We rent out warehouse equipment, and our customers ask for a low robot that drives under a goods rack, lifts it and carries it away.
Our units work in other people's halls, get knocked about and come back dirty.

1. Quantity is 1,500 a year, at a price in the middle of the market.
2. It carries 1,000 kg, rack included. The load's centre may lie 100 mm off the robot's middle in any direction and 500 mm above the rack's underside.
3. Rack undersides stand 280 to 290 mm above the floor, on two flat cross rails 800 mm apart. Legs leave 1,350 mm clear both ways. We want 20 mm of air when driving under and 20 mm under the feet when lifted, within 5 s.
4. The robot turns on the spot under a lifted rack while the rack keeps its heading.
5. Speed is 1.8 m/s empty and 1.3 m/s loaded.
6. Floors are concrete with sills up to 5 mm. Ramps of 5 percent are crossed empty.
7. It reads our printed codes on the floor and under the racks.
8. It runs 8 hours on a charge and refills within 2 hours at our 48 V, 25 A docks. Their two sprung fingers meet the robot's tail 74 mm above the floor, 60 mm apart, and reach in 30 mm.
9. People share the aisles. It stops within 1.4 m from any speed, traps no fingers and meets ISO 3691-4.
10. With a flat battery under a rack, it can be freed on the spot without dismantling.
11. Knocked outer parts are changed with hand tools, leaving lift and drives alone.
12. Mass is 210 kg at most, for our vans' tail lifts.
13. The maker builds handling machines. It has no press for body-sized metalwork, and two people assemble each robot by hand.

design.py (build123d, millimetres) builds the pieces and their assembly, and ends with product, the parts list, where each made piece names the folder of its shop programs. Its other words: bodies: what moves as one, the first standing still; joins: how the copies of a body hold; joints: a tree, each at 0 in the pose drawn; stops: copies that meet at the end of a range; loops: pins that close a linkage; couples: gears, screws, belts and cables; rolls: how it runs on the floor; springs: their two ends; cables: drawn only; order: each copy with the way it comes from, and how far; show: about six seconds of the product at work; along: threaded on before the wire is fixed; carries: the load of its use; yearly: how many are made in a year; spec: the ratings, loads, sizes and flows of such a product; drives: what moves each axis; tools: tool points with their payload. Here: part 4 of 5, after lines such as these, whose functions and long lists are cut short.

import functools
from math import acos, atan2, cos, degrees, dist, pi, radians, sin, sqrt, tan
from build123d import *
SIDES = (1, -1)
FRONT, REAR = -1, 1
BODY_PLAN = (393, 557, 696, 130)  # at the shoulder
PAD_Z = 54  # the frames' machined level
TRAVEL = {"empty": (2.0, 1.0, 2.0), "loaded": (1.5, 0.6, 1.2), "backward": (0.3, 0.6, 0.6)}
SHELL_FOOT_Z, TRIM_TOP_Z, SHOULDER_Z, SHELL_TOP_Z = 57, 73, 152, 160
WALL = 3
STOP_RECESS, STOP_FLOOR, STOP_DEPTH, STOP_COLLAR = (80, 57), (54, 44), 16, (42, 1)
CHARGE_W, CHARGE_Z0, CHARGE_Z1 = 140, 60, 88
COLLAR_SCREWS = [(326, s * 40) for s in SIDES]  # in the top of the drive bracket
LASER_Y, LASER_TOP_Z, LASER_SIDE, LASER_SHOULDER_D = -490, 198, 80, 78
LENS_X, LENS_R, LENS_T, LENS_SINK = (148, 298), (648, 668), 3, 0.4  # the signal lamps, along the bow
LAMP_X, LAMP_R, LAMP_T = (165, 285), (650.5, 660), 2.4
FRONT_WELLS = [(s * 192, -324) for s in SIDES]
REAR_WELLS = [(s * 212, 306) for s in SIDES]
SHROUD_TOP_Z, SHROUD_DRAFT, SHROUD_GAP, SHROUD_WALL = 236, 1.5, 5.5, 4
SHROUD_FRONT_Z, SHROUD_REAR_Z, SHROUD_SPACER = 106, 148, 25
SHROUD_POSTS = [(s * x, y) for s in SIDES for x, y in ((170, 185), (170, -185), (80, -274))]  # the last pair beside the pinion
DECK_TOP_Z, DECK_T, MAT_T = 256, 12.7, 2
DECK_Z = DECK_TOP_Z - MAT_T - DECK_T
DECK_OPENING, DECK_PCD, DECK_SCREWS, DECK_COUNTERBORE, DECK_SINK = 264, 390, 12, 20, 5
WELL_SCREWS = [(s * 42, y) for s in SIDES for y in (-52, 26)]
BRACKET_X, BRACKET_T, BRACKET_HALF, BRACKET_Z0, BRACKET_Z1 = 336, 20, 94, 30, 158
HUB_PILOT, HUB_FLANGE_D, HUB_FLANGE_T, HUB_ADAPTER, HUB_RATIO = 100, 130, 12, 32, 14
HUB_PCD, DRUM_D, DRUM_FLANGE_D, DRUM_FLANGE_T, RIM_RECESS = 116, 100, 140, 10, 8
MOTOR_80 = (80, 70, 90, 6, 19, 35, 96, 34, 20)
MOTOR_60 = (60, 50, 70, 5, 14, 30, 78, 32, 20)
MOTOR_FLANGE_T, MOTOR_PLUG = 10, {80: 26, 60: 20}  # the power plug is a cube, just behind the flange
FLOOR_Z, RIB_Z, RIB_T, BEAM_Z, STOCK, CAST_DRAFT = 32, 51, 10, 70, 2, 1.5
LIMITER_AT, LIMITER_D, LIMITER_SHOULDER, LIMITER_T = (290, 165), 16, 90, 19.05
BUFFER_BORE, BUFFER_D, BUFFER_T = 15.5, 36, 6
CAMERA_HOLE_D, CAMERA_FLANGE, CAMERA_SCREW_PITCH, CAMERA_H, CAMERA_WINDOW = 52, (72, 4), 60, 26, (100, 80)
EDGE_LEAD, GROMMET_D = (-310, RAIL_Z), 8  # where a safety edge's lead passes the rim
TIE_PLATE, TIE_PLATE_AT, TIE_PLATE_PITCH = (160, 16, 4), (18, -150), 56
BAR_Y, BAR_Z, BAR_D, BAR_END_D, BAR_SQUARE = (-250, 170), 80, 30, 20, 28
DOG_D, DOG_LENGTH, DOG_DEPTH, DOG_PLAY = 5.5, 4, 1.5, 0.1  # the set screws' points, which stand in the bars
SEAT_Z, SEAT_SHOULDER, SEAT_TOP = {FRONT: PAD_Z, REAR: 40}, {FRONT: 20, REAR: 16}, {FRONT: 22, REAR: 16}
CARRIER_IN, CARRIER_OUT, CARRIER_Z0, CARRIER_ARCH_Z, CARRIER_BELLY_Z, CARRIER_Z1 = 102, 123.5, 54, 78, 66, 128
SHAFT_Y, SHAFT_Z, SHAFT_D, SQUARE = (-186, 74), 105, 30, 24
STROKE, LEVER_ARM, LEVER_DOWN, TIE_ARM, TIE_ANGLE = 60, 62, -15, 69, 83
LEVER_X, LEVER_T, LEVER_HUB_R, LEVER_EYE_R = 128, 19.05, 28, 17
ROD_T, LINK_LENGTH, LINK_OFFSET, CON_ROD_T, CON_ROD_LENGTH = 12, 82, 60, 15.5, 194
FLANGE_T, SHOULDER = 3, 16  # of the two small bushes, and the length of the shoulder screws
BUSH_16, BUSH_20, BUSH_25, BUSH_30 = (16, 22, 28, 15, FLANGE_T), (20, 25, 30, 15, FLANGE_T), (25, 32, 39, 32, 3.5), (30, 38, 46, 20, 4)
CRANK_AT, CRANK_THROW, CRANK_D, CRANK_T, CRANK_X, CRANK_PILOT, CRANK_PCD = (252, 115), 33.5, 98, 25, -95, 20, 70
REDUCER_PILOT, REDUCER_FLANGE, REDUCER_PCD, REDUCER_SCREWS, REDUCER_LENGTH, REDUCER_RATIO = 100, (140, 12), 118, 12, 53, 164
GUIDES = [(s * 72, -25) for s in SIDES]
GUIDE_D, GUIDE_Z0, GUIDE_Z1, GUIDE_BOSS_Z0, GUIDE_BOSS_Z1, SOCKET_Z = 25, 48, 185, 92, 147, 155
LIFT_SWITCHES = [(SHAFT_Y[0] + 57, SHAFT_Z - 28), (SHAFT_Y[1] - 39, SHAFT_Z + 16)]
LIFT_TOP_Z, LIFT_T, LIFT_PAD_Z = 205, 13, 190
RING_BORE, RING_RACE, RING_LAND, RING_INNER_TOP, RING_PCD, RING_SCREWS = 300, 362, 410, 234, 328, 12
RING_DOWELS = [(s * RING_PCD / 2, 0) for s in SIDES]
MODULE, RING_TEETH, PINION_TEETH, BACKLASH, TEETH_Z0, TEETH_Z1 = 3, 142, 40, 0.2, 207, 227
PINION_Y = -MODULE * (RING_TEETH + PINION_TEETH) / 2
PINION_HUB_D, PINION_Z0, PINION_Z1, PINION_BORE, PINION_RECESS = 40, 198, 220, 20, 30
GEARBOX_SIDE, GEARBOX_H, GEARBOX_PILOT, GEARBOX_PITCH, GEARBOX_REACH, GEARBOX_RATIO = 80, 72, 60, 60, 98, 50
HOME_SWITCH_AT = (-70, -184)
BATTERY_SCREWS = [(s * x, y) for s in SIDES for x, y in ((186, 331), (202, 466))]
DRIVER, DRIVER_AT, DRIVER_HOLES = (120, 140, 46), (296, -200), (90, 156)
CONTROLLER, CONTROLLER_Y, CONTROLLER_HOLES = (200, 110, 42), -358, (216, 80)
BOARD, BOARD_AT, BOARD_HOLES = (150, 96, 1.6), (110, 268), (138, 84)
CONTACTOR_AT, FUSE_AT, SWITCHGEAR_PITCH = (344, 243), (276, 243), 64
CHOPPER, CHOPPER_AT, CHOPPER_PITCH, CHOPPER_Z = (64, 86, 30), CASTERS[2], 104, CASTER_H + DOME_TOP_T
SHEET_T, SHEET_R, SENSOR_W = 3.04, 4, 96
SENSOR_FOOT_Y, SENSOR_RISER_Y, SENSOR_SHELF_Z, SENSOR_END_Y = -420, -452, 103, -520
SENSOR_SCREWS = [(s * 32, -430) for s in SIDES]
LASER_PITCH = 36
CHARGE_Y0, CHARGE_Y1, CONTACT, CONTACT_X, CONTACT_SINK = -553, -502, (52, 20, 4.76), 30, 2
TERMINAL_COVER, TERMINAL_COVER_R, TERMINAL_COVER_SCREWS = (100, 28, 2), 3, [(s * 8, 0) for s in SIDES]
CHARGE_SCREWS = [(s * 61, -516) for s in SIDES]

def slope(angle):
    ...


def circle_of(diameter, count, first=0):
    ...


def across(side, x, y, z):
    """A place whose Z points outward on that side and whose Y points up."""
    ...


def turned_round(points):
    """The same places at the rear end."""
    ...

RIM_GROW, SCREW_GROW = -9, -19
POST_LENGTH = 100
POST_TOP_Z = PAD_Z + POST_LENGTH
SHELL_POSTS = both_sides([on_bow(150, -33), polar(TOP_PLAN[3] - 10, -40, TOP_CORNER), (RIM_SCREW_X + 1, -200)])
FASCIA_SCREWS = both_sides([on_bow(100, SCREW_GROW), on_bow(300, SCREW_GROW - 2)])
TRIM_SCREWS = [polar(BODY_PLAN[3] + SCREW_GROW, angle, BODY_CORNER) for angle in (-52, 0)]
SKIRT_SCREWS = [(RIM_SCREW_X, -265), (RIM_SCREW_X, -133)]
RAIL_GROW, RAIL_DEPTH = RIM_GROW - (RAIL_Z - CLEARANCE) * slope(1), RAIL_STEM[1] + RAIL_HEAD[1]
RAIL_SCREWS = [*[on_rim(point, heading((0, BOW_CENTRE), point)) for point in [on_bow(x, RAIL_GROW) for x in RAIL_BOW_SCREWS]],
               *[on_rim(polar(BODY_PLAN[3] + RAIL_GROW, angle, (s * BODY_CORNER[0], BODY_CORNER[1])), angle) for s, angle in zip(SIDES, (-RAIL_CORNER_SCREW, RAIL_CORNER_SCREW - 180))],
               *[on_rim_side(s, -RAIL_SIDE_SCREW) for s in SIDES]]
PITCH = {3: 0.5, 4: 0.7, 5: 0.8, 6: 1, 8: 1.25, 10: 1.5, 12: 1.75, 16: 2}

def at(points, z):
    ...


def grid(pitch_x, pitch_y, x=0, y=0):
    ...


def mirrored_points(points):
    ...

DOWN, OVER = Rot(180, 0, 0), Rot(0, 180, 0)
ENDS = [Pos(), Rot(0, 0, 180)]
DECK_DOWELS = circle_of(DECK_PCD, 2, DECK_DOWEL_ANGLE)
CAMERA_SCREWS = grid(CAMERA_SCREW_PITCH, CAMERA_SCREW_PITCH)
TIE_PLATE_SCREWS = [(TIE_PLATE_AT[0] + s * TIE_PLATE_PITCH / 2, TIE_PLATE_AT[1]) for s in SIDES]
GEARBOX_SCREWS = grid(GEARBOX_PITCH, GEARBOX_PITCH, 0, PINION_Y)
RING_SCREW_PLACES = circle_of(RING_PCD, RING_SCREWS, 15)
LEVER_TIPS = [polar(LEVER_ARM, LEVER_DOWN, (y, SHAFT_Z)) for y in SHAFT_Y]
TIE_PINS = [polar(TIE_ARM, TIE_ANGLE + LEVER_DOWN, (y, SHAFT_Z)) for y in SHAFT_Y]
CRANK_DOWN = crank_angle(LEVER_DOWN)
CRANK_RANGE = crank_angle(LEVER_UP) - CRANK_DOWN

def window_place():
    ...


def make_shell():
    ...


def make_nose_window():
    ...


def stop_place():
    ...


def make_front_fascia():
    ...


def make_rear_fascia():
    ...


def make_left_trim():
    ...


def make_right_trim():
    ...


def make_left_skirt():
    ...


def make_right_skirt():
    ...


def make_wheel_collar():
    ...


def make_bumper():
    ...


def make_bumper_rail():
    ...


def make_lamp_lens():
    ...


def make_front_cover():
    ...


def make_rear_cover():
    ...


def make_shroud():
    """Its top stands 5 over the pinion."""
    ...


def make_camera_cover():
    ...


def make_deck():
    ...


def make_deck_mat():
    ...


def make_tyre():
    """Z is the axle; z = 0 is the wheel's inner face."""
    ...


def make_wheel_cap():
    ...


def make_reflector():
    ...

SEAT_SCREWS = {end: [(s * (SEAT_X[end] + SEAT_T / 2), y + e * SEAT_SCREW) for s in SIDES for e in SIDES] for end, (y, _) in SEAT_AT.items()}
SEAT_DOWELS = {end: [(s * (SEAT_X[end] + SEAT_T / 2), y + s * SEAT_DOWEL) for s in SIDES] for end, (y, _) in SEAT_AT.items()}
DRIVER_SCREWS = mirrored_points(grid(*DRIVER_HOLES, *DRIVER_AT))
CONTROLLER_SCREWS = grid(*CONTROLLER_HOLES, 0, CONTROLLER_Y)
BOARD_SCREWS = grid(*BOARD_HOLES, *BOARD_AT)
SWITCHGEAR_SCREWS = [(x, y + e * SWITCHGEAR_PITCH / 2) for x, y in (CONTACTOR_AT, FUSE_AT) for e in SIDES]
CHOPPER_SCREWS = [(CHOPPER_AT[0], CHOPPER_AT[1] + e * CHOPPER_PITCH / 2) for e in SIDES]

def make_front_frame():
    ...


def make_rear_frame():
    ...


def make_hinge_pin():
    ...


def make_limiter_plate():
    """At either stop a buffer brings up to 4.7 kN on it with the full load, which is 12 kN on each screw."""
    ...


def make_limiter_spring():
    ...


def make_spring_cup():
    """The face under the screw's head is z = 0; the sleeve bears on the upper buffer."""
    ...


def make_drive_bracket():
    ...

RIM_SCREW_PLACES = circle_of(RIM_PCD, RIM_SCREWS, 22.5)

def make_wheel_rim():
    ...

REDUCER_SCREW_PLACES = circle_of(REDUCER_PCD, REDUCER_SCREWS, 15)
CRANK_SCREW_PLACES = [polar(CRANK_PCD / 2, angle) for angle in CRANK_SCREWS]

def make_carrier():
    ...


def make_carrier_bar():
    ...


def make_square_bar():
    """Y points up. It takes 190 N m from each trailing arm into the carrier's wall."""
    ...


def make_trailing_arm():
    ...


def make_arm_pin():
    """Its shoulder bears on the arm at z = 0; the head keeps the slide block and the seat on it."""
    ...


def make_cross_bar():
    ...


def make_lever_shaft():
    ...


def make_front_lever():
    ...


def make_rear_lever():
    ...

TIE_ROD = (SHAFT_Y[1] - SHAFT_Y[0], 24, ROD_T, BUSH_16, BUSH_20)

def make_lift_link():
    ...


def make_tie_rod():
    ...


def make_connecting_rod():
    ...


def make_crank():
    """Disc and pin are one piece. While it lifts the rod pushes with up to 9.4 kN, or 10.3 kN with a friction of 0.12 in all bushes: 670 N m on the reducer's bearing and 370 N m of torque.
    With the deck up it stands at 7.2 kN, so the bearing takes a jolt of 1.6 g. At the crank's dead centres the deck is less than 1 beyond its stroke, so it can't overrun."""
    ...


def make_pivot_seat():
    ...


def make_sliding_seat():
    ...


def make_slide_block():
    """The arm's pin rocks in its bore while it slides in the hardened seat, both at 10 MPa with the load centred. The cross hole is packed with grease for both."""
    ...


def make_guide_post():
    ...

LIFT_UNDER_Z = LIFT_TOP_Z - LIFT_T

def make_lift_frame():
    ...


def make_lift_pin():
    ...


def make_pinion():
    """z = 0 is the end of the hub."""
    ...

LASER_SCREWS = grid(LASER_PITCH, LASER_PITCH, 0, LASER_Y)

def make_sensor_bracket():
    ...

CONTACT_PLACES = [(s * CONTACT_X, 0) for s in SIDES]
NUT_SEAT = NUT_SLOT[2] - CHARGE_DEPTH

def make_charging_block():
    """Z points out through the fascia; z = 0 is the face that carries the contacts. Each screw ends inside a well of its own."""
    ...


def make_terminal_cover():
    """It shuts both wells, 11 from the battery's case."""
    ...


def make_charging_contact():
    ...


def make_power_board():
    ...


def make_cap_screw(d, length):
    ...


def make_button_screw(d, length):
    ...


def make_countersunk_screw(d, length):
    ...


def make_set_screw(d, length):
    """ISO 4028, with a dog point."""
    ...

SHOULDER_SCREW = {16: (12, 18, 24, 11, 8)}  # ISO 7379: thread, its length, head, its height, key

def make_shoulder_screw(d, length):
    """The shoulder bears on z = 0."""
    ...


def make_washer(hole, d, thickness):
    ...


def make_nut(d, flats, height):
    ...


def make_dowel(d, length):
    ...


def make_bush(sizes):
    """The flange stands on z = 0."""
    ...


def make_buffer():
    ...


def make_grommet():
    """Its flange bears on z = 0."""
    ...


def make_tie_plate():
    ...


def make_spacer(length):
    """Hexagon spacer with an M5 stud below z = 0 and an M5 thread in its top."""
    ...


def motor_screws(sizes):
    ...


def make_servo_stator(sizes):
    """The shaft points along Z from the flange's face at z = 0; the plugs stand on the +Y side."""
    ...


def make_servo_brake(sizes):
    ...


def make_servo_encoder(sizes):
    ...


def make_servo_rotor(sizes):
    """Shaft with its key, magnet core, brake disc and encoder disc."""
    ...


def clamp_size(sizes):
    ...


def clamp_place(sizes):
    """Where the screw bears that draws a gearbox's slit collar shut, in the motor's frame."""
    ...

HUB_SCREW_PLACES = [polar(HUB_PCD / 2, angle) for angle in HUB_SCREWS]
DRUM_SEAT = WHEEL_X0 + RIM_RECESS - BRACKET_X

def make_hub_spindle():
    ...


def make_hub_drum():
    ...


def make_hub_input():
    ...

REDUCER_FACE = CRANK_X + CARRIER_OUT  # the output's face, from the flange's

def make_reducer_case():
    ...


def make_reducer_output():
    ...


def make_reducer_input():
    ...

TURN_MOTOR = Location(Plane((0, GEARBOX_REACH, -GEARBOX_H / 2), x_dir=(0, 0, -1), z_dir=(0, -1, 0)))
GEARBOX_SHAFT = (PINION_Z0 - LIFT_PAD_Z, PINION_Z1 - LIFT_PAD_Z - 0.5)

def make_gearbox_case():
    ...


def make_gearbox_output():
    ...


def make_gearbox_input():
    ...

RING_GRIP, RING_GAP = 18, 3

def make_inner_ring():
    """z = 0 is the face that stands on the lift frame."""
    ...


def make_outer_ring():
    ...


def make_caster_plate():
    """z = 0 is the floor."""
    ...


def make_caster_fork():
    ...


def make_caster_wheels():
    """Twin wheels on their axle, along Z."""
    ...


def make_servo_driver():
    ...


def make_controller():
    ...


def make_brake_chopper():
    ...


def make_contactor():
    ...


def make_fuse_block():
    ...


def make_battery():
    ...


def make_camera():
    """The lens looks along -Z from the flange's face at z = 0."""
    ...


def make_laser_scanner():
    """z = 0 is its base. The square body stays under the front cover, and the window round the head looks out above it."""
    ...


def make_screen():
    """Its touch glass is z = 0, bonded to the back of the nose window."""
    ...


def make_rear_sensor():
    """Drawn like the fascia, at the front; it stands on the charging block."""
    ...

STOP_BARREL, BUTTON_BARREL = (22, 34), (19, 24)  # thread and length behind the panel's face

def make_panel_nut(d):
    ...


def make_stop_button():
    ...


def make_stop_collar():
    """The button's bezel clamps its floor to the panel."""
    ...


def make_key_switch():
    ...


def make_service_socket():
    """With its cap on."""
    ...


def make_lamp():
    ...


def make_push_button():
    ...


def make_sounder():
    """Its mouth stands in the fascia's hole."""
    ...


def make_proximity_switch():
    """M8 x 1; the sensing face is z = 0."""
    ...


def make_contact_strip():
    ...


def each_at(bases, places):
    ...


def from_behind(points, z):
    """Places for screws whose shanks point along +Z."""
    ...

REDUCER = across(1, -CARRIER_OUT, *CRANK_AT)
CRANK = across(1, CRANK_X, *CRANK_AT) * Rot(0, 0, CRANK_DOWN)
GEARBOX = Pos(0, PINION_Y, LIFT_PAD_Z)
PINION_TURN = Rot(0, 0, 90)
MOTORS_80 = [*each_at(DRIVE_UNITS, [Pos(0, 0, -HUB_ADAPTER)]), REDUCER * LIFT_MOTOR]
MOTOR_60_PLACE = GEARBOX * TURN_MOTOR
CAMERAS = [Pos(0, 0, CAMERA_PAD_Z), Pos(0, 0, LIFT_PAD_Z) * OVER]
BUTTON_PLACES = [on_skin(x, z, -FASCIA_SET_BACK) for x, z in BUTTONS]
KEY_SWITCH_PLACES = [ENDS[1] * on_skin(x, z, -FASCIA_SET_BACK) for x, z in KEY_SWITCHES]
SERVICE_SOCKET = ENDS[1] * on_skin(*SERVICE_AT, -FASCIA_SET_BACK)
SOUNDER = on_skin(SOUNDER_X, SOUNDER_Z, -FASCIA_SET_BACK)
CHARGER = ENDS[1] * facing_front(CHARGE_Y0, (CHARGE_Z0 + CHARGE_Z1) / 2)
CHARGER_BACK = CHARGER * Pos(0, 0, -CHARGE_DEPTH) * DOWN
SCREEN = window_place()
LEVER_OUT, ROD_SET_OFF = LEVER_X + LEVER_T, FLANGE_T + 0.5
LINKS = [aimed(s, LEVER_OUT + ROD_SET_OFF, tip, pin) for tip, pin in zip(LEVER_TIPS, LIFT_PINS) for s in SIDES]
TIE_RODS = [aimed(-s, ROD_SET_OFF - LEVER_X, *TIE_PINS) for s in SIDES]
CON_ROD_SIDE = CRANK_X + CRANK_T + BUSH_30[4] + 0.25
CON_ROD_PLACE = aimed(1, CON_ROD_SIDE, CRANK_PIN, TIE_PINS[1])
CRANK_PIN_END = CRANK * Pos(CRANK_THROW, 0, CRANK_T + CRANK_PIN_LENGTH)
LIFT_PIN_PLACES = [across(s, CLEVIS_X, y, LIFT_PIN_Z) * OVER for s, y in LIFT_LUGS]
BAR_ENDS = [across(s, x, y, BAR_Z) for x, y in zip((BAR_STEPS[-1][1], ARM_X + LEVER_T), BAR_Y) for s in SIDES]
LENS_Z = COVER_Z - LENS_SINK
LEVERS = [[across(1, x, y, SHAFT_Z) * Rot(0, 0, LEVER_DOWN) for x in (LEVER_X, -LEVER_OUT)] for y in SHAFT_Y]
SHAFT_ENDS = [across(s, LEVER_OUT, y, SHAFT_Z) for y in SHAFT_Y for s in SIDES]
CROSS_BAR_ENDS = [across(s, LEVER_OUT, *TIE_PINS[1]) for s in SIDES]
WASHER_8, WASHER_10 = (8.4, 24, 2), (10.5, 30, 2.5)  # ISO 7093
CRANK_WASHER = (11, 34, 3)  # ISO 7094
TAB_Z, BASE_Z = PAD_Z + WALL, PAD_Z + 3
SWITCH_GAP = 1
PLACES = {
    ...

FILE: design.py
    "Seat dowel": [place for end in (FRONT, REAR) for place in at(SEAT_DOWELS[end], SEAT_Z[end] - 10)],
    "Seat screw": at(SEAT_SCREWS[FRONT], SEAT_Z[FRONT] + SEAT_SHOULDER[FRONT]),
    "Rear seat screw": at(SEAT_SCREWS[REAR], SEAT_Z[REAR] + SEAT_SHOULDER[REAR]),
    "Bar washer": BAR_ENDS,
    "Bar screw": each_at(BAR_ENDS, [Pos(0, 0, WASHER_10[2])]),
    "Shaft bush": [across(s, CARRIER_OUT, y, SHAFT_Z) for y in SHAFT_Y for s in SIDES],
    "Guide bush": at(GUIDES, GUIDE_BOSS_Z1),
    "Reducer screw": each_at([REDUCER], from_behind(REDUCER_SCREW_PLACES, -REDUCER_FLANGE[1])),
    "Crank screw": each_at([CRANK], at(CRANK_SCREW_PLACES, CRANK_T - 9)),
    "Lever shaft": [across(1, 0, y, SHAFT_Z) * Rot(0, 0, LEVER_DOWN) for y in SHAFT_Y],
    "Front lever": LEVERS[0],
    "Rear lever": LEVERS[1],
    "Shaft washer": SHAFT_ENDS,
    "Shaft screw": each_at(SHAFT_ENDS, [Pos(0, 0, WASHER_10[2])]),
    "End washer": [*CROSS_BAR_ENDS, Pos(0, PINION_Y, PINION_Z1)],
    "End screw": each_at(CROSS_BAR_ENDS, [Pos(0, 0, WASHER_8[2])]),
    "Tie rod": TIE_RODS,
    "Lift link": LINKS,
    "Small eye bush": [*each_at(LINKS, from_behind([(0, 0), (LINK_LENGTH, 0)], 0)), *each_at(TIE_RODS, [DOWN])],
    "Large eye bush": each_at(TIE_RODS, from_behind([(TIE_ROD[0], 0)], 0)),
    "Rod bush": each_at([CON_ROD_PLACE], from_behind([(0, 0), (CON_ROD_LENGTH, 0)], 0)),
    "Link pin": [*[across(s, LEVER_OUT, *tip) for tip in LEVER_TIPS for s in SIDES], *[across(-s, -LEVER_X, *TIE_PINS[0]) for s in SIDES]],
    "Lift pin": LIFT_PIN_PLACES,
    "Lift switch": [across(-1, LEVER_X - SWITCH_GAP, y, z) for y, z in LIFT_SWITCHES],
    "Switch nut": [*[across(-1, CARRIER_IN + (abs(z - SHAFT_Z) - 6.5) * slope(1.1), y, z) * DOWN for y, z in LIFT_SWITCHES], Pos(*HOME_SWITCH_AT, LIFT_UNDER_Z) * DOWN],
    "Guide post": at(GUIDES, (GUIDE_Z0 + GUIDE_Z1) / 2),
    "Guide screw": at(GUIDES, LIFT_TOP_Z - 11),
    "Gearbox screw": at(GEARBOX_SCREWS, LIFT_TOP_Z - 7),
    "Turn servo screw": each_at([MOTOR_60_PLACE], from_behind(motor_screws(MOTOR_60), -MOTOR_FLANGE_T)),
    "Ring dowel": [*at(RING_DOWELS, LIFT_TOP_Z - 10), *at(DECK_DOWELS, DECK_Z - 10)],
    "Ring screw": at(RING_SCREW_PLACES, LIFT_TOP_Z + RING_GRIP),
    "Deck screw": at(circle_of(DECK_PCD, DECK_SCREWS), DECK_Z + DECK_T - DECK_SINK),
    "Camera": CAMERAS,
    "Camera screw": each_at(CAMERAS, at(CAMERA_SCREWS, CAMERA_FLANGE[1])),
    "Shroud spacer": at(SHROUD_POSTS, LIFT_TOP_Z),
    "Shroud screw": [*at(SHROUD_POSTS, SHROUD_TOP_Z), *at(WELL_SCREWS, LIFT_TOP_Z + WALL)],
    "Servo driver": at(mirrored_points([DRIVER_AT]), PAD_Z),
    "Front unit screw": [*at([*DRIVER_SCREWS, *CONTROLLER_SCREWS], BASE_Z), *at(SENSOR_SCREWS, PAD_Z + SHEET_T)],
    "Rear unit screw": [*at(SWITCHGEAR_SCREWS, BASE_Z), *at(CHOPPER_SCREWS, CHOPPER_Z + 3)],
    "Board screw": at(BOARD_SCREWS, PAD_Z + BOARD[2]),
    "Battery screw": at(BATTERY_SCREWS, PAD_Z + 4),
    "Laser screw": from_behind(LASER_SCREWS, SENSOR_SHELF_Z - SHEET_T),
    "Tie plate screw": at(TIE_PLATE_SCREWS, RIB_Z + TIE_PLATE[2]),
    "Grommet": [across(1, BODY_PLAN[0] + RIM_GROW - RIB_T - 0.75, -end * EDGE_LEAD[0], EDGE_LEAD[1]) for end in (FRONT, REAR)],
    "Charging contact": each_at([CHARGER], at(CONTACT_PLACES, -CONTACT_SINK)),
    "Contact screw": each_at([CHARGER], at(CONTACT_PLACES, CONTACT[2] - CONTACT_SINK)),
    "Contact nut": each_at([CHARGER], [*from_behind(CONTACT_PLACES, NUT_SEAT), *from_behind(CONTACT_PLACES, NUT_SEAT - 4.7)]),
    "Terminal cover screw": each_at([CHARGER_BACK], at(TERMINAL_COVER_SCREWS, TERMINAL_COVER[2])),
    "Charger screw": at(turned_round(CHARGE_SCREWS), CHARGE_Z1 + 3),
    "Stop collar": each_at(ENDS, [stop_place()]),
    "Stop button": each_at(ENDS, [stop_place() * Pos(0, 0, STOP_COLLAR[1])]),
    "Push button": BUTTON_PLACES,
    "Stop button nut": each_at(ENDS, [stop_place() * Pos(0, 0, -WALL) * DOWN]),
    "Push button nut": each_at(BUTTON_PLACES, [Pos(0, 0, -WALL - 0.11) * DOWN]),
    "Key switch": KEY_SWITCH_PLACES,
    "Key switch nut": each_at(KEY_SWITCH_PLACES, [Pos(0, 0, -WALL - 0.11) * DOWN]),
    "Lamp lens": [Pos(0, 0, LENS_Z), Pos(0, 0, LENS_Z + LENS_T) * OVER],
    "Lamp": [Pos(0, 0, LENS_Z - LAMP_T), Pos(0, 0, LENS_Z) * OVER],
    "Bumper rail": ENDS,
    "Rail screw": each_at(ENDS, each_at(RAIL_SCREWS, [Pos(0, 0, RAIL_DEPTH - 0.2)])),
    "Contact strip": ENDS,
    "Bumper": ENDS,
    "Left skirt": ENDS,
    "Right skirt": ENDS,
    "Left trim": ENDS,
    "Right trim": ENDS,
    "Rim tab screw": each_at(ENDS, at([*mirrored_points(SKIRT_SCREWS), *FASCIA_SCREWS, *mirrored_points(TRIM_SCREWS)], TAB_Z)),
    "Cover spacer": at([*SHELL_POSTS, *FRONT_WELLS, *turned_round(SHELL_POSTS), *REAR_WELLS], PAD_Z),
    "Shell": ENDS,
    "Nose window": each_at(ENDS, [window_place()]),
    "Shell screw": each_at(ENDS, at(SHELL_POSTS, SHELL_TOP_Z - 0.2)),
    "Wheel collar": ENDS,
    "Collar screw": each_at(ENDS, at(COLLAR_SCREWS, BRACKET_Z1 + WALL)),
    "Cover screw": at([*FRONT_WELLS, *REAR_WELLS], POST_TOP_Z + WALL),
}

if __name__ == "__main__":
    assembly = Compound(children=[
        Pos() * make_front_frame(),  # Front frame-1
        Pos() * make_rear_frame(),  # Rear frame-1
        *[place * make_bush(BUSH_20) for place in PLACES["Hinge bush"]],  # Hinge bush
        *[place * make_hinge_pin() for place in PLACES["Hinge pin"]],  # Hinge pin
        *[place * make_cap_screw(5, 12) for place in PLACES["Keeper screw"]],  # Keeper screw
        *[place * make_limiter_plate() for place in PLACES["Limiter plate"]],  # Limiter plate
        *[place * make_limiter_spring() for place in PLACES["Limiter spring"]],  # Limiter spring
        *[place * make_spring_cup() for place in PLACES["Spring cup"]],  # Spring cup
        *[place * make_buffer() for place in PLACES["Buffer"]],  # Buffer
        *[place * make_shoulder_screw(LIMITER_D, LIMITER_SHOULDER) for place in PLACES["Limiter post"]],  # Limiter post
        *[place * make_cap_screw(10, 60) for place in PLACES["Limiter screw"]],  # Limiter screw
        *[place * make_caster_plate() for place in PLACES["Caster plate"]],  # Caster plate
        *[place * make_caster_fork() for place in PLACES["Caster fork"]],  # Caster fork
        *[place * make_caster_wheels() for place in PLACES["Caster wheels"]],  # Caster wheels
        *[place * make_cap_screw(8, 18) for place in PLACES["Caster screw"]],  # Caster screw
        *[place * make_drive_bracket() for place in PLACES["Drive bracket"]],  # Drive bracket
        *[place * make_dowel(6, 20) for place in PLACES["Bracket dowel"]],  # Bracket dowel
        *[place * make_cap_screw(10, 45) for place in PLACES["Bracket screw"]],  # Bracket screw
        *[place * make_hub_spindle() for place in PLACES["Hub spindle"]],  # Hub spindle
        *[place * make_hub_drum() for place in PLACES["Hub drum"]],  # Hub drum
        *[place * make_hub_input() for place in PLACES["Hub input"]],  # Hub input
        *[place * make_cap_screw(5, 14) for place in PLACES["Hub clamp screw"]],  # Hub clamp screw
        *[place * make_cap_screw(6, 30) for place in PLACES["Hub screw"]],  # Hub screw
        *[place * make_servo_stator(MOTOR_80) for place in PLACES["Servo stator"]],  # Servo stator
        *[place * make_servo_brake(MOTOR_80) for place in PLACES["Servo brake"]],  # Servo brake
        *[place * make_servo_encoder(MOTOR_80) for place in PLACES["Servo encoder"]],  # Servo encoder
        *[place * make_servo_rotor(MOTOR_80) for place in PLACES["Servo rotor"]],  # Servo rotor
        *[place * make_cap_screw(6, 20) for place in PLACES["Servo screw"]],  # Servo screw
        *[place * make_wheel_rim() for place in PLACES["Wheel rim"]],  # Wheel rim
        *[place * make_tyre() for place in PLACES["Tyre"]],  # Tyre
        *[place * make_cap_screw(6, 35) for place in PLACES["Rim screw"]],  # Rim screw
        *[place * make_wheel_cap() for place in PLACES["Wheel cap"]],  # Wheel cap
        *[place * make_button_screw(3, 8) for place in PLACES["Cap screw"]],  # Cap screw
        *[place * make_reflector() for place in PLACES["Reflector"]],  # Reflector
        Pos() * make_carrier(),  # Carrier-1
        across(1, 0, BAR_Y[0], BAR_Z) * make_carrier_bar(),  # Carrier bar-1
        across(1, 0, BAR_Y[1], BAR_Z) * make_square_bar(),  # Square bar-1
        *[place * make_set_screw(8, 30) for place in PLACES["Set screw"]],  # Set screw
        *[place * make_pivot_seat() for place in PLACES["Pivot seat"]],  # Pivot seat
        *[place * make_bush(BUSH_20) for place in PLACES["Seat bush"]],  # Seat bush
        *[place * make_trailing_arm() for place in PLACES["Trailing arm"]],  # Trailing arm
        *[place * make_arm_pin() for place in PLACES["Arm pin"]],  # Arm pin
        *[place * make_sliding_seat() for place in PLACES["Sliding seat"]],  # Sliding seat
        *[place * make_slide_block() for place in PLACES["Slide block"]],  # Slide block
        *[place * make_cap_screw(8, 35) for place in PLACES["Seat screw"]],  # Seat screw
        *[place * make_cap_screw(8, 30) for place in PLACES["Rear seat screw"]],  # Rear seat screw
        *[place * make_dowel(6, 20) for place in PLACES["Seat dowel"]],  # Seat dowel
        *[place * make_washer(*WASHER_10) for place in PLACES["Bar washer"]],  # Bar washer
        *[place * make_cap_screw(10, 20) for place in PLACES["Bar screw"]],  # Bar screw
        *[place * make_bush(BUSH_30) for place in PLACES["Shaft bush"]],  # Shaft bush
        *[place * make_bush(BUSH_25) for place in PLACES["Guide bush"]],  # Guide bush
        REDUCER * make_reducer_case(),  # Reducer case-1
        REDUCER * Rot(0, 0, CRANK_DOWN) * make_reducer_output(),  # Reducer output-1
        MOTORS_80[2] * make_reducer_input(),  # Reducer input-1
        MOTORS_80[2] * clamp_place(MOTOR_80) * make_cap_screw(5, 14),  # Reducer clamp screw-1
        *[place * make_cap_screw(6, 30) for place in PLACES["Reducer screw"]],  # Reducer screw
        CRANK * make_crank(),  # Crank-1
        *[place * make_cap_screw(8, 30) for place in PLACES["Crank screw"]],  # Crank screw
        CRANK_PIN_END * make_washer(*CRANK_WASHER),  # Crank washer-1
        CRANK_PIN_END * Pos(0, 0, CRANK_WASHER[2]) * make_cap_screw(10, 20),  # Crank pin screw-1
        CON_ROD_PLACE * make_connecting_rod(),  # Connecting rod-1
        *[place * make_bush(BUSH_30) for place in PLACES["Rod bush"]],  # Rod bush
        *[place * make_lever_shaft() for place in PLACES["Lever shaft"]],  # Lever shaft
        *[place * make_front_lever() for place in PLACES["Front lever"]],  # Front lever
        *[place * make_rear_lever() for place in PLACES["Rear lever"]],  # Rear lever
        *[place * make_washer(*WASHER_10) for place in PLACES["Shaft washer"]],  # Shaft washer
        *[place * make_cap_screw(10, 20) for place in PLACES["Shaft screw"]],  # Shaft screw
        across(1, 0, *TIE_PINS[1]) * make_cross_bar(),  # Cross bar-1
        *[place * make_washer(*WASHER_8) for place in PLACES["End washer"]],  # End washer
        *[place * make_cap_screw(8, 16) for place in PLACES["End screw"]],  # End screw
        *[place * make_tie_rod() for place in PLACES["Tie rod"]],  # Tie rod
        *[place * make_lift_link() for place in PLACES["Lift link"]],  # Lift link
        *[place * make_bush(BUSH_16) for place in PLACES["Small eye bush"]],  # Small eye bush
        *[place * make_bush(BUSH_20) for place in PLACES["Large eye bush"]],  # Large eye bush
        *[place * make_shoulder_screw(16, SHOULDER) for place in PLACES["Link pin"]],  # Link pin
        *[place * make_lift_pin() for place in PLACES["Lift pin"]],  # Lift pin
        *[place * make_proximity_switch() for place in PLACES["Lift switch"]],  # Lift switch
        Pos() * make_lift_frame(),  # Lift frame-1
        *[place * make_guide_post() for place in PLACES["Guide post"]],  # Guide post
        *[place * make_cap_screw(10, 25) for place in PLACES["Guide screw"]],  # Guide screw
        GEARBOX * make_gearbox_case(),  # Gearbox case-1
        GEARBOX * PINION_TURN * make_gearbox_output(),  # Gearbox output-1
        MOTOR_60_PLACE * make_gearbox_input(),  # Gearbox input-1
        MOTOR_60_PLACE * clamp_place(MOTOR_60) * make_cap_screw(4, 12),  # Gearbox clamp screw-1
        *[place * make_cap_screw(6, 20) for place in PLACES["Gearbox screw"]],  # Gearbox screw
        MOTOR_60_PLACE * make_servo_stator(MOTOR_60),  # Turn stator-1
        MOTOR_60_PLACE * make_servo_brake(MOTOR_60),  # Turn brake-1

        MOTOR_60_PLACE * make_servo_encoder(MOTOR_60),  # Turn encoder-1
        MOTOR_60_PLACE * make_servo_rotor(MOTOR_60),  # Turn rotor-1
        *[place * make_cap_screw(5, 20) for place in PLACES["Turn servo screw"]],  # Turn servo screw
        Pos(0, PINION_Y, PINION_Z0) * PINION_TURN * make_pinion(),  # Pinion-1
        Pos(0, PINION_Y, PINION_Z1 + WASHER_8[2]) * make_button_screw(8, 16),  # Pinion screw-1
        Pos(0, 0, LIFT_TOP_Z) * make_inner_ring(),  # Inner ring-1
        Pos(0, 0, LIFT_TOP_Z) * make_outer_ring(),  # Outer ring-1
        *[place * make_dowel(8, 20) for place in PLACES["Ring dowel"]],  # Ring dowel
        *[place * make_cap_screw(8, 30) for place in PLACES["Ring screw"]],  # Ring screw
        Pos(*HOME_SWITCH_AT, LIFT_TOP_Z + RING_GAP - SWITCH_GAP) * make_proximity_switch(),  # Home switch-1
        *[place * make_nut(8, 13, 4) for place in PLACES["Switch nut"]],  # Switch nut
        Pos(0, 0, DECK_Z) * make_deck(),  # Deck-1
        Pos(0, 0, DECK_Z + DECK_T) * make_deck_mat(),  # Deck mat-1
        *[place * make_button_screw(10, 25) for place in PLACES["Deck screw"]],  # Deck screw
        *[place * make_camera() for place in PLACES["Camera"]],  # Camera
        *[place * make_cap_screw(4, 12) for place in PLACES["Camera screw"]],  # Camera screw
        Pos() * make_camera_cover(),  # Camera cover-1
        *[place * make_spacer(SHROUD_SPACER) for place in PLACES["Shroud spacer"]],  # Shroud spacer
        Pos() * make_shroud(),  # Shroud-1
        *[place * make_button_screw(5, 12) for place in PLACES["Shroud screw"]],  # Shroud screw
        *[place * make_servo_driver() for place in PLACES["Servo driver"]],  # Servo driver
        Pos(0, CONTROLLER_Y, PAD_Z) * make_controller(),  # Controller-1
        *[place * make_cap_screw(5, 12) for place in PLACES["Front unit screw"]],  # Front unit screw
        Pos(*CONTACTOR_AT, PAD_Z) * make_contactor(),  # Contactor-1
        Pos(*FUSE_AT, PAD_Z) * make_fuse_block(),  # Fuse block-1
        Pos(*CHOPPER_AT, CHOPPER_Z) * make_brake_chopper(),  # Brake chopper-1
        *[place * make_cap_screw(5, 12) for place in PLACES["Rear unit screw"]],  # Rear unit screw
        Pos(*BOARD_AT, PAD_Z) * make_power_board(),  # Power board-1
        *[place * make_cap_screw(3, 8) for place in PLACES["Board screw"]],  # Board screw
        Pos() * make_battery(),  # Battery-1
        *[place * make_cap_screw(6, 16) for place in PLACES["Battery screw"]],  # Battery screw
        Pos() * make_sensor_bracket(),  # Sensor bracket-1
        Pos(0, LASER_Y, SENSOR_SHELF_Z) * make_laser_scanner(),  # Laser scanner-1
        *[place * make_cap_screw(4, 10) for place in PLACES["Laser screw"]],  # Laser screw
        SCREEN * make_screen(),  # Screen-1
        Pos(*TIE_PLATE_AT, RIB_Z) * make_tie_plate(),  # Tie plate-1
        *[place * make_cap_screw(4, 12) for place in PLACES["Tie plate screw"]],  # Tie plate screw
        *[place * make_grommet() for place in PLACES["Grommet"]],  # Grommet
        CHARGER * make_charging_block(),  # Charging block-1
        *[place * make_charging_contact() for place in PLACES["Charging contact"]],  # Charging contact
        *[place * make_countersunk_screw(5, 50) for place in PLACES["Contact screw"]],  # Contact screw
        *[place * make_nut(5, 8, 4.7) for place in PLACES["Contact nut"]],  # Contact nut
        CHARGER_BACK * make_terminal_cover(),  # Terminal cover-1
        *[place * make_button_screw(4, 10) for place in PLACES["Terminal cover screw"]],  # Terminal cover screw
        ENDS[1] * make_rear_sensor(),  # Rear sensor-1
        *[place * make_cap_screw(5, 45) for place in PLACES["Charger screw"]],  # Charger screw
        *[place * make_bumper_rail() for place in PLACES["Bumper rail"]],  # Bumper rail
        *[place * make_countersunk_screw(4, 12) for place in PLACES["Rail screw"]],  # Rail screw
        *[place * make_contact_strip() for place in PLACES["Contact strip"]],  # Contact strip
        *[place * make_bumper() for place in PLACES["Bumper"]],  # Bumper
        ENDS[0] * make_front_fascia(),  # Front fascia-1
        ENDS[1] * make_rear_fascia(),  # Rear fascia-1
        *[place * make_stop_collar() for place in PLACES["Stop collar"]],  # Stop collar
        *[place * make_stop_button() for place in PLACES["Stop button"]],  # Stop button
        *[place * make_push_button() for place in PLACES["Push button"]],  # Push button
        *[place * make_panel_nut(STOP_BARREL[0]) for place in PLACES["Stop button nut"]],  # Stop button nut
        *[place * make_panel_nut(BUTTON_BARREL[0]) for place in PLACES["Push button nut"]],  # Push button nut
        *[place * make_key_switch() for place in PLACES["Key switch"]],  # Key switch
        *[place * make_panel_nut(BUTTON_BARREL[0]) for place in PLACES["Key switch nut"]],  # Key switch nut
        SERVICE_SOCKET * make_service_socket(),  # Service socket-1
        SERVICE_SOCKET * Pos(0, 0, -WALL - 0.15) * DOWN * make_panel_nut(STOP_BARREL[0]),  # Service socket nut-1
        SOUNDER * make_sounder(),  # Sounder-1
        *[place * make_left_skirt() for place in PLACES["Left skirt"]],  # Left skirt
        *[place * make_right_skirt() for place in PLACES["Right skirt"]],  # Right skirt
        *[place * make_left_trim() for place in PLACES["Left trim"]],  # Left trim
        *[place * make_right_trim() for place in PLACES["Right trim"]],  # Right trim
        *[place * make_button_screw(5, 12) for place in PLACES["Rim tab screw"]],  # Rim tab screw
        *[place * make_spacer(POST_LENGTH) for place in PLACES["Cover spacer"]],  # Cover spacer
        *[place * make_shell() for place in PLACES["Shell"]],  # Shell
        *[place * make_nose_window() for place in PLACES["Nose window"]],  # Nose window
        *[place * make_countersunk_screw(5, 16) for place in PLACES["Shell screw"]],  # Shell screw
        *[place * make_wheel_collar() for place in PLACES["Wheel collar"]],  # Wheel collar
        *[place * make_button_screw(5, 12) for place in PLACES["Collar screw"]],  # Collar screw
        Pos() * make_front_cover(),  # Front cover-1
        *[place * make_lamp_lens() for place in PLACES["Lamp lens"]],  # Lamp lens
        *[place * make_lamp() for place in PLACES["Lamp"]],  # Lamp
        Pos() * make_rear_cover(),  # Rear cover-1
        *[place * make_button_screw(5, 12) for place in PLACES["Cover screw"]],  # Cover screw
    ])


# ---------------------------------------------------------------- the product

def nth(name, *numbers):
    return [f"{name}-{number}" for number in numbers]


def each(*names):
    return [f"{name}-{k + 1}" for name in names for k in range(len(PLACES.get(name, [None])))]


def share(name, part, parts=2):
    """The copies of one side or one end, where they are listed side by side."""
    copies = each(name)
    size = len(copies) // parts
    return copies[part * size:(part + 1) * size]


def halves(part, *names):
    return [copy for name in names for copy in share(name, part)]


def female(size, places, z0, z1, pitch=None):
    return [{"male": False, "d": size, "pitch": pitch or PITCH[size], "from": [x, y, z0], "to": [x, y, z1]} for x, y in places]


def male(size, length, pitch=None):
    return [{"male": True, "d": size, "pitch": pitch or PITCH[size], "from": [0, 0, 0], "to": [0, 0, -length]}]


def threads_at(place, size, depth):
    return {"male": False, "d": size, "pitch": PITCH[size], "from": list(place.position), "to": list((place * Pos(0, 0, -depth)).position)}


def made(name, material, finish, **more):
    return {name: {"folder": name.lower().replace(" ", "_"), "material": material, "finish": finish, **more}}


def unit(name, material, finish, grams, threads=()):
    return {"bought": name, "material": material, "finish": finish, "grams": grams, **({"threads": list(threads)} if threads else {})}


def standard(name, *pieces, finish="zinc steel"):
    return {piece: {"bought": name, "finish": finish} for piece in pieces}


def bush(sizes, kind="graphite-plugged high-tensile bronze bush, 50 MPa sliding,"):
    """The most that a bush of the linkage bears is 22 MPa with the load centred, and 34 MPa with it 100 off both ways."""
    return {"bought": f"flanged {kind} {sizes[0]} x {sizes[1]} x {sizes[3]}, flange {sizes[2]} x {sizes[4]}", "material": "phosphor bronze", "finish": "bronze"}


def shoulder_screw(d, length):
    size, thread = SHOULDER_SCREW[d][:2]
    return {"bought": f"shoulder screw ISO 7379 {d} x {length} M{size}, 12.9, hardened and ground, with locking patch", "material": "alloy steel 42CrMo4", "finish": "blackened steel", "threads": male(size, thread)}


def clamp_thread(sizes):
    return [threads_at(clamp_place(sizes) * Pos(0, 0, -4), clamp_size(sizes), 2 * clamp_size(sizes) + 2)]


def spacer(length):
    return {"bought": f"hexagon spacer M5 x {length}, male and female", "material": "free-cutting steel 11SMnPb30", "finish": "zinc steel",
            "threads": [*male(5, 10), *female(5, [(0, 0)], length, length - 12)]}


ORANGE, BLACK, GREY = "#ff7a1c plastic", "#242426 plastic", "#39393c plastic"
# The castings are heat treated to T6 before they are machined, and 42CrMo4 comes quenched and tempered
ALUMINIUM, CAST, PLATE, SHAFT, STEEL = "aluminium 6061-T6", "aluminium A356", "structural steel S355", "alloy steel 42CrMo4", "steel C45"
SERVO = "servo motor 48 V 1 kW 3.2 N m 3000 rpm, 80 flange, with 24 V brake and absolute encoder"
TURN_SERVO = "servo motor 48 V 400 W 1.27 N m 3000 rpm, 60 flange, with 24 V brake and absolute encoder"
HUB = f"planetary wheel hub gearbox {HUB_RATIO}:1, sealed, 150 N m, 9 kN radial"
CYCLOID = f"cycloidal reducer {REDUCER_RATIO}:1, size 140, sealed, 420 N m in short duty, 612 N m peak, crossed-roller output bearing for 1160 N m and 11.5 kN radial"
RIGHT_ANGLE = f"right-angle planetary gearbox {GEARBOX_RATIO}:1, sealed, 130 N m"
SLEWING = f"four-point ball slewing bearing, bore {RING_BORE}, {RING_TEETH} outer teeth module {MODULE}, sealed"
CASTER = "heavy-duty twin-wheel swivel castor for driverless vehicles, polyurethane on steel 75 x 28, 102 high, 400 kg"
LIMITS = "; ".join(f"{state} {speed} m/s, start {start} and stop {stop} m/s2" for state, (speed, start, stop) in TRAVEL.items())
STOP_NUT = unit("panel nut M22 x 1.5", "PA6", "black plastic", 2, female(STOP_BARREL[0], [(0, 0)], 0, 3, 1.5))
PROXIMITY = unit("inductive proximity switch M8 x 1, 24 V PNP, 2 mm", "stainless steel 304", "stainless steel", 20, male(8, 40, 1))

PIECES = {
    **made("Front frame", CAST, "aluminium"), **made("Rear frame", CAST, "aluminium"), **made("Carrier", CAST, "aluminium"), **made("Lift frame", CAST, "aluminium"),
    **made("Hinge pin", SHAFT, "steel"), **made("Limiter plate", SHAFT, "blackened steel"), **made("Limiter spring", "spring steel", "blackened steel"), **made("Spring cup", STEEL, "blackened steel"),
    **made("Drive bracket", ALUMINIUM, "aluminium"), **made("Wheel rim", ALUMINIUM, "aluminium"), **made("Tyre", "TPU", "#1b1b1c plastic"), **made("Wheel cap", "ABS", GREY),
    **made("Carrier bar", SHAFT, "steel"), **made("Pivot seat", PLATE, "blackened steel"), **made("Sliding seat", SHAFT, "blackened steel"), **made("Slide block", "phosphor bronze", "bronze"),
    **made("Square bar", SHAFT, "blackened steel"), **made("Trailing arm", PLATE, "blackened steel"), **made("Arm pin", SHAFT, "steel"), **made("Lift pin", SHAFT, "steel"),
    **made("Crank", STEEL, "blackened steel"), **made("Connecting rod", PLATE, "blackened steel"), **made("Lever shaft", SHAFT, "steel"), **made("Cross bar", SHAFT, "steel"),
    **made("Front lever", PLATE, "blackened steel"), **made("Rear lever", PLATE, "blackened steel"), **made("Tie rod", PLATE, "blackened steel"), **made("Lift link", PLATE, "blackened steel"),
    **made("Guide post", SHAFT, "steel"), **made("Pinion", SHAFT, "steel"), **made("Deck", ALUMINIUM, "#39393c paint"), **made("Deck mat", "rubber NBR", "#505053 plastic"),
    **made("Camera cover", "ABS", BLACK), **made("Shroud", "ABS", BLACK), **made("Shell", "PC-ABS", ORANGE), **made("Nose window", "acrylic", "#2c2e33 plastic"),
    **made("Front fascia", "ABS", BLACK), **made("Rear fascia", "ABS", BLACK), **made("Left skirt", "ABS", BLACK), **made("Right skirt", "ABS", BLACK),
    **made("Left trim", "ABS", BLACK), **made("Right trim", "ABS", BLACK), **made("Wheel collar", "ABS", BLACK), **made("Front cover", "ABS", GREY), **made("Rear cover", "ABS", GREY),
    **made("Bumper", "rubber EPDM", "black rubber"), **made("Bumper rail", ALUMINIUM, "aluminium"), **made("Lamp lens", "acrylic", "#8d8f94 plastic"),
    **made("Sensor bracket", "aluminium 5052-H32", "aluminium"), **made("Terminal cover", "PC", BLACK),
    **made("Charging block", "phenolic laminate", BLACK), **made("Charging contact", "copper", "nickel"), **made("Power board", "FR4", "green plastic"),
    "Hinge bush": bush(BUSH_20), "Seat bush": bush(BUSH_20), "Large eye bush": bush(BUSH_20), "Small eye bush": bush(BUSH_16),
    "Shaft bush": bush(BUSH_30), "Rod bush": bush(BUSH_30), "Guide bush": bush(BUSH_25, "oil-filled sintered bronze bush"),
    "Limiter post": shoulder_screw(LIMITER_D, LIMITER_SHOULDER), "Link pin": shoulder_screw(16, SHOULDER),
    "Buffer": unit(f"buffer washer {BUFFER_BORE} x {BUFFER_D} x {BUFFER_T}, 90 Shore A", "rubber NBR", "black rubber", 6),
    "Set screw": {"bought": "set screw with dog point ISO 4028 M8 x 30, 45H", "material": SHAFT, "finish": "blackened steel", "threads": male(8, 30 - DOG_LENGTH)},
    "Cover spacer": spacer(POST_LENGTH), "Shroud spacer": spacer(SHROUD_SPACER),
    **{name: {"bought": "large washer ISO 7093 M10", "material": STEEL, "finish": "zinc steel"} for name in ("Shaft washer", "Bar washer")},
    "Crank washer": {"bought": "extra large washer ISO 7094 M10", "material": STEEL, "finish": "zinc steel"},
    "End washer": {"bought": "large washer ISO 7093 M8", "material": STEEL, "finish": "zinc steel"},
    "Servo stator": unit(SERVO, ALUMINIUM, "black paint", 2000), "Servo brake": unit(SERVO, STEEL, "black paint", 700),
    "Servo encoder": unit(SERVO, "PBT-GF30", "black plastic", 120), "Servo rotor": unit(SERVO, STEEL, "steel", 1000),
    "Turn stator": unit(TURN_SERVO, ALUMINIUM, "black paint", 950), "Turn brake": unit(TURN_SERVO, STEEL, "black paint", 400),
    "Turn encoder": unit(TURN_SERVO, "PBT-GF30", "black plastic", 90), "Turn rotor": unit(TURN_SERVO, STEEL, "steel", 450),
    "Hub spindle": unit(HUB, SHAFT, "steel", 3600, [*female(6, HUB_SCREW_PLACES, 0, HUB_FLANGE_T), *female(6, motor_screws(MOTOR_80), -HUB_ADAPTER, 14 - HUB_ADAPTER)]),
    "Hub drum": unit(HUB, SHAFT, "steel", 2100, female(6, RIM_SCREW_PLACES, DRUM_SEAT, DRUM_SEAT - DRUM_FLANGE_T)),
    "Hub input": unit(HUB, SHAFT, "steel", 300, clamp_thread(MOTOR_80)), "Hub clamp screw": unit(HUB, SHAFT, "blackened steel", 4, male(5, 14)),
    "Reducer case": unit(CYCLOID, SHAFT, "steel", 3900, female(6, motor_screws(MOTOR_80), -REDUCER_LENGTH, 14 - REDUCER_LENGTH)),
    "Reducer output": unit(CYCLOID, SHAFT, "steel", 2000, female(8, CRANK_SCREW_PLACES, REDUCER_FACE, REDUCER_FACE - 17)),
    "Reducer input": unit(CYCLOID, SHAFT, "steel", 200, clamp_thread(MOTOR_80)), "Reducer clamp screw": unit(CYCLOID, SHAFT, "blackened steel", 4, male(5, 14)),
    "Gearbox case": unit(RIGHT_ANGLE, ALUMINIUM, "aluminium", 2300, [*female(6, grid(GEARBOX_PITCH, GEARBOX_PITCH), 0, -16),
                                                                    *[threads_at(TURN_MOTOR * place, 5, 14) for place in from_behind(motor_screws(MOTOR_60), 0)]]),
    "Gearbox output": unit(RIGHT_ANGLE, SHAFT, "steel", 700, female(8, [(0, 0)], GEARBOX_SHAFT[1], GEARBOX_SHAFT[1] - 18)),
    "Gearbox input": unit(RIGHT_ANGLE, SHAFT, "steel", 150, clamp_thread(MOTOR_60)), "Gearbox clamp screw": unit(RIGHT_ANGLE, SHAFT, "blackened steel", 2, male(4, 12)),
    "Inner ring": unit(SLEWING, SHAFT, "steel", 7000),
    "Outer ring": unit(SLEWING, SHAFT, "steel", 9600, female(10, circle_of(DECK_PCD, DECK_SCREWS), DECK_Z - LIFT_TOP_Z, DECK_Z - LIFT_TOP_Z - 21)),
    "Caster plate": unit(CASTER, "mild steel S235", "zinc steel", 580), "Caster fork": unit(CASTER, "mild steel S235", "zinc steel", 820), "Caster wheels": unit(CASTER, STEEL, "#8a2f22 plastic", 1300),
    "Battery": unit("lithium iron phosphate battery 48 V 30 Ah, 15 cells, with BMS, thermistors, a remote-switched main output and a fused, switched charging port", "steel DC01", "#2d4f7c paint", 16000),
    "Fuse block": unit("fuse block 58 V with 70 A main fuse, 5 A branch fuse, a second input with 30 A fuse and blocking diode, and negative bar", "PBT-GF30", "black plastic", 180),
    "Contactor": unit("DC contactor 48 V 100 A with precharge and mirror contact, coil 24 V 4 W", "PBT-GF30", "#dadad4 plastic", 400),
    "Servo driver": unit("two-axis servo driver 48 V, 2 x 25 A (75 A peak), CANopen, with safe torque off, safely limited speed and acceleration, safe brake control, a brake release input and a separate logic supply", ALUMINIUM, "aluminium", 1100),
    "Brake chopper": unit("brake chopper with its resistor, 0.6 ohm, 100 A peak, switching at 57 V, 3 kJ a stop", ALUMINIUM, "aluminium", 350),
    "Controller": unit("navigation and safety controller 24 V 25 W with delayed safe outputs, gyro, CAN, Ethernet and wireless radio, set to " + LIMITS, ALUMINIUM, "#55585e paint", 1100),
    "Laser scanner": unit("safety laser scanner 24 V 6 W, performance level d, 270 degrees, 5 m safe range, 60 ms, with two safe outputs and Ethernet", "PC", "#1d1d1f plastic", 800, female(4, grid(LASER_PITCH, LASER_PITCH), 0, 9)),
    "Screen": unit("capacitive touch screen 2.9 inch, bar type, 24 V 2 W", "ABS", "black plastic", 50),
    "Tie plate": unit("strain relief plate for cable ties, 160 long", "PA6", "black plastic", 9), "Grommet": unit("sleeve grommet 4 x 8 x 8", "rubber EPDM", "black rubber", 1),
    "Rear sensor": unit("time-of-flight obstacle sensor 24 V 3 W with foot", "ABS", "black plastic", 200),
    "Camera": unit("code-reading camera with ring light 24 V 5 W, Ethernet", ALUMINIUM, "black paint", 220),
    "Lift switch": PROXIMITY, "Home switch": PROXIMITY, "Switch nut": unit("lock nut M8 x 1", "brass C360", "nickel", 3, female(8, [(0, 0)], 0, 4, 1)),
    "Stop button": unit("emergency stop button 22 mm, two break contacts, 24 V 3 A", "PA6", "#e01b24 plastic", 45, male(*STOP_BARREL, 1.5)),
    "Service socket": unit("keyed panel socket 22 mm, 60 V, 2 x 30 A and 2 x 5 A, with screw cap", "PA6", "black plastic", 40, male(*STOP_BARREL, 1.5)),
    "Stop button nut": STOP_NUT, "Service socket nut": STOP_NUT,
    "Push button": unit("panel push button 19 mm, 24 V 1 A", "stainless steel 304", "#4a4b4f paint", 20, male(*BUTTON_BARREL, 1)),
    "Push button nut": unit("panel nut M19 x 1", "brass C360", "nickel", 4, female(BUTTON_BARREL[0], [(0, 0)], 0, 3, 1)),
    "Stop collar": unit("collar for a 22 mm stop button", "PA6", "#2b3440 plastic", 5),
    "Key switch": unit("panel key switch 19 mm, 60 V 1 A", "stainless steel 304", "stainless steel", 35, male(*BUTTON_BARREL, 1)),
    "Key switch nut": unit("panel nut M19 x 1", "brass C360", "nickel", 4, female(BUTTON_BARREL[0], [(0, 0)], 0, 3, 1)),
    "Lamp": unit("side-bending LED strip 24 V 1.5 W, amber, 130 long", "PC", "#e8c9a0 plastic", 4),
    "Sounder": unit("piezo sounder 24 V 0.3 W, 90 dB", "ABS", "black plastic", 8),
    "Contact strip": unit("safety edge contact strip 24 V, 8.2 kohm", "rubber EPDM", "black rubber", 350),
    "Reflector": unit("self-adhesive amber reflector 38 x 14", "acrylic", ORANGE, 1),
    # Screws are class 12.9 in the drives and the lift and 8.8 or 10.9 elsewhere, all with medium thread-locker except in the covers
    **standard("ISO4762 M3x8", "Board screw"), **standard("ISO4762 M4x10", "Laser screw"), **standard("ISO4762 M4x12", "Camera screw", "Tie plate screw"),
    **standard("ISO4762 M5x12", "Keeper screw", "Front unit screw", "Rear unit screw"), **standard("ISO4762 M5x20", "Turn servo screw"), **standard("ISO4762 M5x45", "Charger screw"),
    **standard("ISO4762 M6x16", "Battery screw"), **standard("ISO4762 M6x20", "Servo screw", "Gearbox screw"), **standard("ISO4762 M6x30", "Hub screw", "Reducer screw"),
    **standard("ISO4762 M6x35", "Rim screw"), **standard("ISO4762 M8x16", "End screw"), **standard("ISO4762 M8x18", "Caster screw"),
    **standard("ISO4762 M8x30", "Crank screw", "Ring screw", "Rear seat screw"),
    **standard("ISO4762 M8x35", "Seat screw"), **standard("ISO4762 M10x20", "Shaft screw", "Bar screw", "Crank pin screw"), **standard("ISO4762 M10x25", "Guide screw"),
    **standard("ISO4762 M10x45", "Bracket screw"), **standard("ISO4762 M10x60", "Limiter screw"), **standard("ISO10642 M4x12", "Rail screw"),
    **standard("ISO7380 M3x8", "Cap screw", finish="blackened steel"), **standard("ISO7380 M10x25", "Deck screw", finish="blackened steel"),
    **standard("ISO7380 M5x12", "Shroud screw", "Rim tab screw", "Collar screw", "Cover screw", finish="blackened steel"),
    **standard("ISO7380 M4x10", "Terminal cover screw"), **standard("ISO7380 M8x16", "Pinion screw"),
    **standard("ISO10642 M5x16", "Shell screw"), **standard("ISO10642 M5x50", "Contact screw"), **standard("ISO4032 M5", "Contact nut"),
    **standard("ISO2338 6x20", "Bracket dowel", "Seat dowel", finish="steel"), **standard("ISO2338 8x20", "Ring dowel", finish="steel"),
}

SIDE_NAMES = ("left", "right")
CORNERS = [f"{end} {side}" for end in ("front", "rear") for side in SIDE_NAMES]
WHEEL_PIECES = ("Hub drum", "Wheel rim", "Tyre", "Rim screw", "Wheel cap", "Cap screw", "Reflector")
END_PIECES = ("Caster plate", "Caster screw", "Seat dowel", "Bumper rail", "Rail screw", "Contact strip", "Bumper", "Stop collar", "Stop button", "Stop button nut", "Grommet", "Left skirt", "Right skirt",
              "Left trim", "Right trim", "Rim tab screw", "Cover spacer", "Shell", "Nose window", "Shell screw", "Cover screw")
BODIES = {
    "front frame": ["Front frame-1"],
    "rear frame": [*each("Rear frame", "Hinge bush", "Spring cup", "Limiter post", "Buffer", "Sliding seat", "Rear seat screw", "Contactor", "Fuse block", "Brake chopper", "Rear unit screw",
                         "Power board", "Board screw", "Key switch", "Key switch nut", "Battery", "Battery screw", "Charging block", "Charging contact", "Contact screw", "Contact nut",
                         "Terminal cover", "Terminal cover screw", "Rear sensor", "Charger screw", "Service socket", "Service socket nut", "Rear fascia", "Rear cover"), *halves(1, *END_PIECES)],
    **{f"{side} slide block": [f"Slide block-{k + 1}"] for k, side in enumerate(SIDE_NAMES)},
    **{f"{side} wheel": halves(k, *WHEEL_PIECES) for k, side in enumerate(SIDE_NAMES)},
    **{f"{side} rotor": [f"Servo rotor-{k + 1}", *halves(k, "Hub input", "Hub clamp screw")] for k, side in enumerate(SIDE_NAMES)},
    **{f"{corner} swivel": [f"Caster fork-{k + 1}"] for k, corner in enumerate(CORNERS)},
    **{f"{corner} caster": [f"Caster wheels-{k + 1}"] for k, corner in enumerate(CORNERS)},
    "carrier": [*each("Carrier", "Carrier bar", "Square bar", "Set screw", "Trailing arm", "Arm pin", "Bar washer", "Bar screw", "Shaft bush", "Guide bush", "Reducer case", "Reducer screw", "Lift switch"),
                "Servo stator-3", "Servo brake-3", "Servo encoder-3", *share("Servo screw", 2, 3), *nth("Switch nut", 1, 2), *halves(0, "Camera", "Camera screw")],
    "lift rotor": ["Servo rotor-3", *each("Reducer input", "Reducer clamp screw")],
    "crank": each("Reducer output", "Crank", "Crank screw", "Crank washer", "Crank pin screw"),
    "connecting rod": each("Connecting rod", "Rod bush"),
    "rear levers": [*each("Rear lever", "Cross bar"), *halves(1, "Lever shaft", "Shaft washer", "Shaft screw"), *nth("End washer", 1, 2), *each("End screw"), *nth("Link pin", 3, 4)],
    "front levers": [*each("Front lever"), *halves(0, "Lever shaft", "Shaft washer", "Shaft screw"), *nth("Link pin", 1, 2, 5, 6)],
    **{f"{side} tie rod": [f"Tie rod-{k + 1}", f"Small eye bush-{k + 9}", f"Large eye bush-{k + 1}"] for k, side in enumerate(SIDE_NAMES)},
    **{f"{corner} link": [f"Lift link-{k + 1}", *nth("Small eye bush", 2 * k + 1, 2 * k + 2)] for k, corner in enumerate(CORNERS)},
    "lift": [*each("Lift frame", "Guide post", "Guide screw", "Gearbox case", "Gearbox screw", "Turn stator", "Turn brake", "Turn encoder", "Turn servo screw", "Inner ring", "Ring screw",
                   "Home switch", "Camera cover", "Shroud spacer", "Shroud", "Shroud screw", "Lift pin"),
             *halves(1, "Camera", "Camera screw"), *share("Ring dowel", 0), *each("Keeper screw")[2:], "Switch nut-3"],
    "turn rotor": each("Turn rotor", "Gearbox input", "Gearbox clamp screw"),
    "pinion": ["Gearbox output-1", "Pinion-1", "End washer-3", "Pinion screw-1"],
    "deck": [*each("Outer ring", "Deck", "Deck mat", "Deck screw"), *share("Ring dowel", 1)],
}


def joined(how, *pairs):
    """Joins between two lists of copies; a single copy stands for all."""
    return [[a, b[k * len(b) // len(each_a)], how] for each_a, b in pairs for k, a in enumerate(each_a)]


FRAMES = ["Front frame-1", "Rear frame-1"]
JOINS = [
    *joined("press", (each("Hinge bush"), FRAMES[1:]), (each("Seat bush"), each("Pivot seat")), (each("Shaft bush", "Guide bush"), each("Carrier")),
            (each("Small eye bush")[:8], each("Lift link")), (each("Small eye bush")[8:], each("Tie rod")), (each("Large eye bush"), each("Tie rod")), (each("Grommet"), FRAMES),
            (each("Rod bush"), each("Connecting rod")), (each("Bracket dowel"), FRAMES[:1]), (each("Ring dowel"), each("Inner ring", "Outer ring")),
            (each("Seat dowel"), FRAMES), (each("Arm pin"), each("Trailing arm")), (share("Buffer", 0), each("Limiter post")), (share("Buffer", 1), each("Limiter post"))),
    *joined("snap", (each("Bumper"), each("Bumper rail"))),
    *joined("clamp", (each("Hub input", "Reducer input", "Gearbox input"), each("Servo rotor", "Turn rotor"))),
    *joined("overmould", (each("Tyre"), each("Wheel rim"))),  # polyurethane of 95 Shore A, bonded to the blasted and primed rim
    # Reflectors, mat, lamps and contact strips are self-adhesive, the screen and the lenses are bonded with clear adhesive
    *joined("glue", (each("Reflector"), each("Wheel cap")), (each("Deck mat"), each("Deck")), (each("Nose window"), each("Shell")), (each("Sounder"), each("Front fascia")),
            (each("Screen"), nth("Nose window", 1)), (each("Contact strip"), each("Bumper rail")), (each("Lamp lens"), each("Front cover")), (each("Lamp"), each("Lamp lens"))),
]

X, Y, UP, BELOW = [1, 0, 0], [0, 1, 0], [0, 0, 1], [0, 0, -1]


def hinge(name, on, moves, place, axis=X, **more):
    return {"name": name, "type": "hinge", "on": on, "moves": moves, "at": list(place), "axis": axis, **more}


LINK_X, TIE_X, CON_ROD_X = LEVER_OUT + ROD_SET_OFF + ROD_T / 2, LEVER_X - ROD_SET_OFF - ROD_T / 2, CON_ROD_SIDE + CON_ROD_T / 2
LIFT_UP = round(CRANK_RANGE, 1)
LEVEL = {"frame hinge": 0}
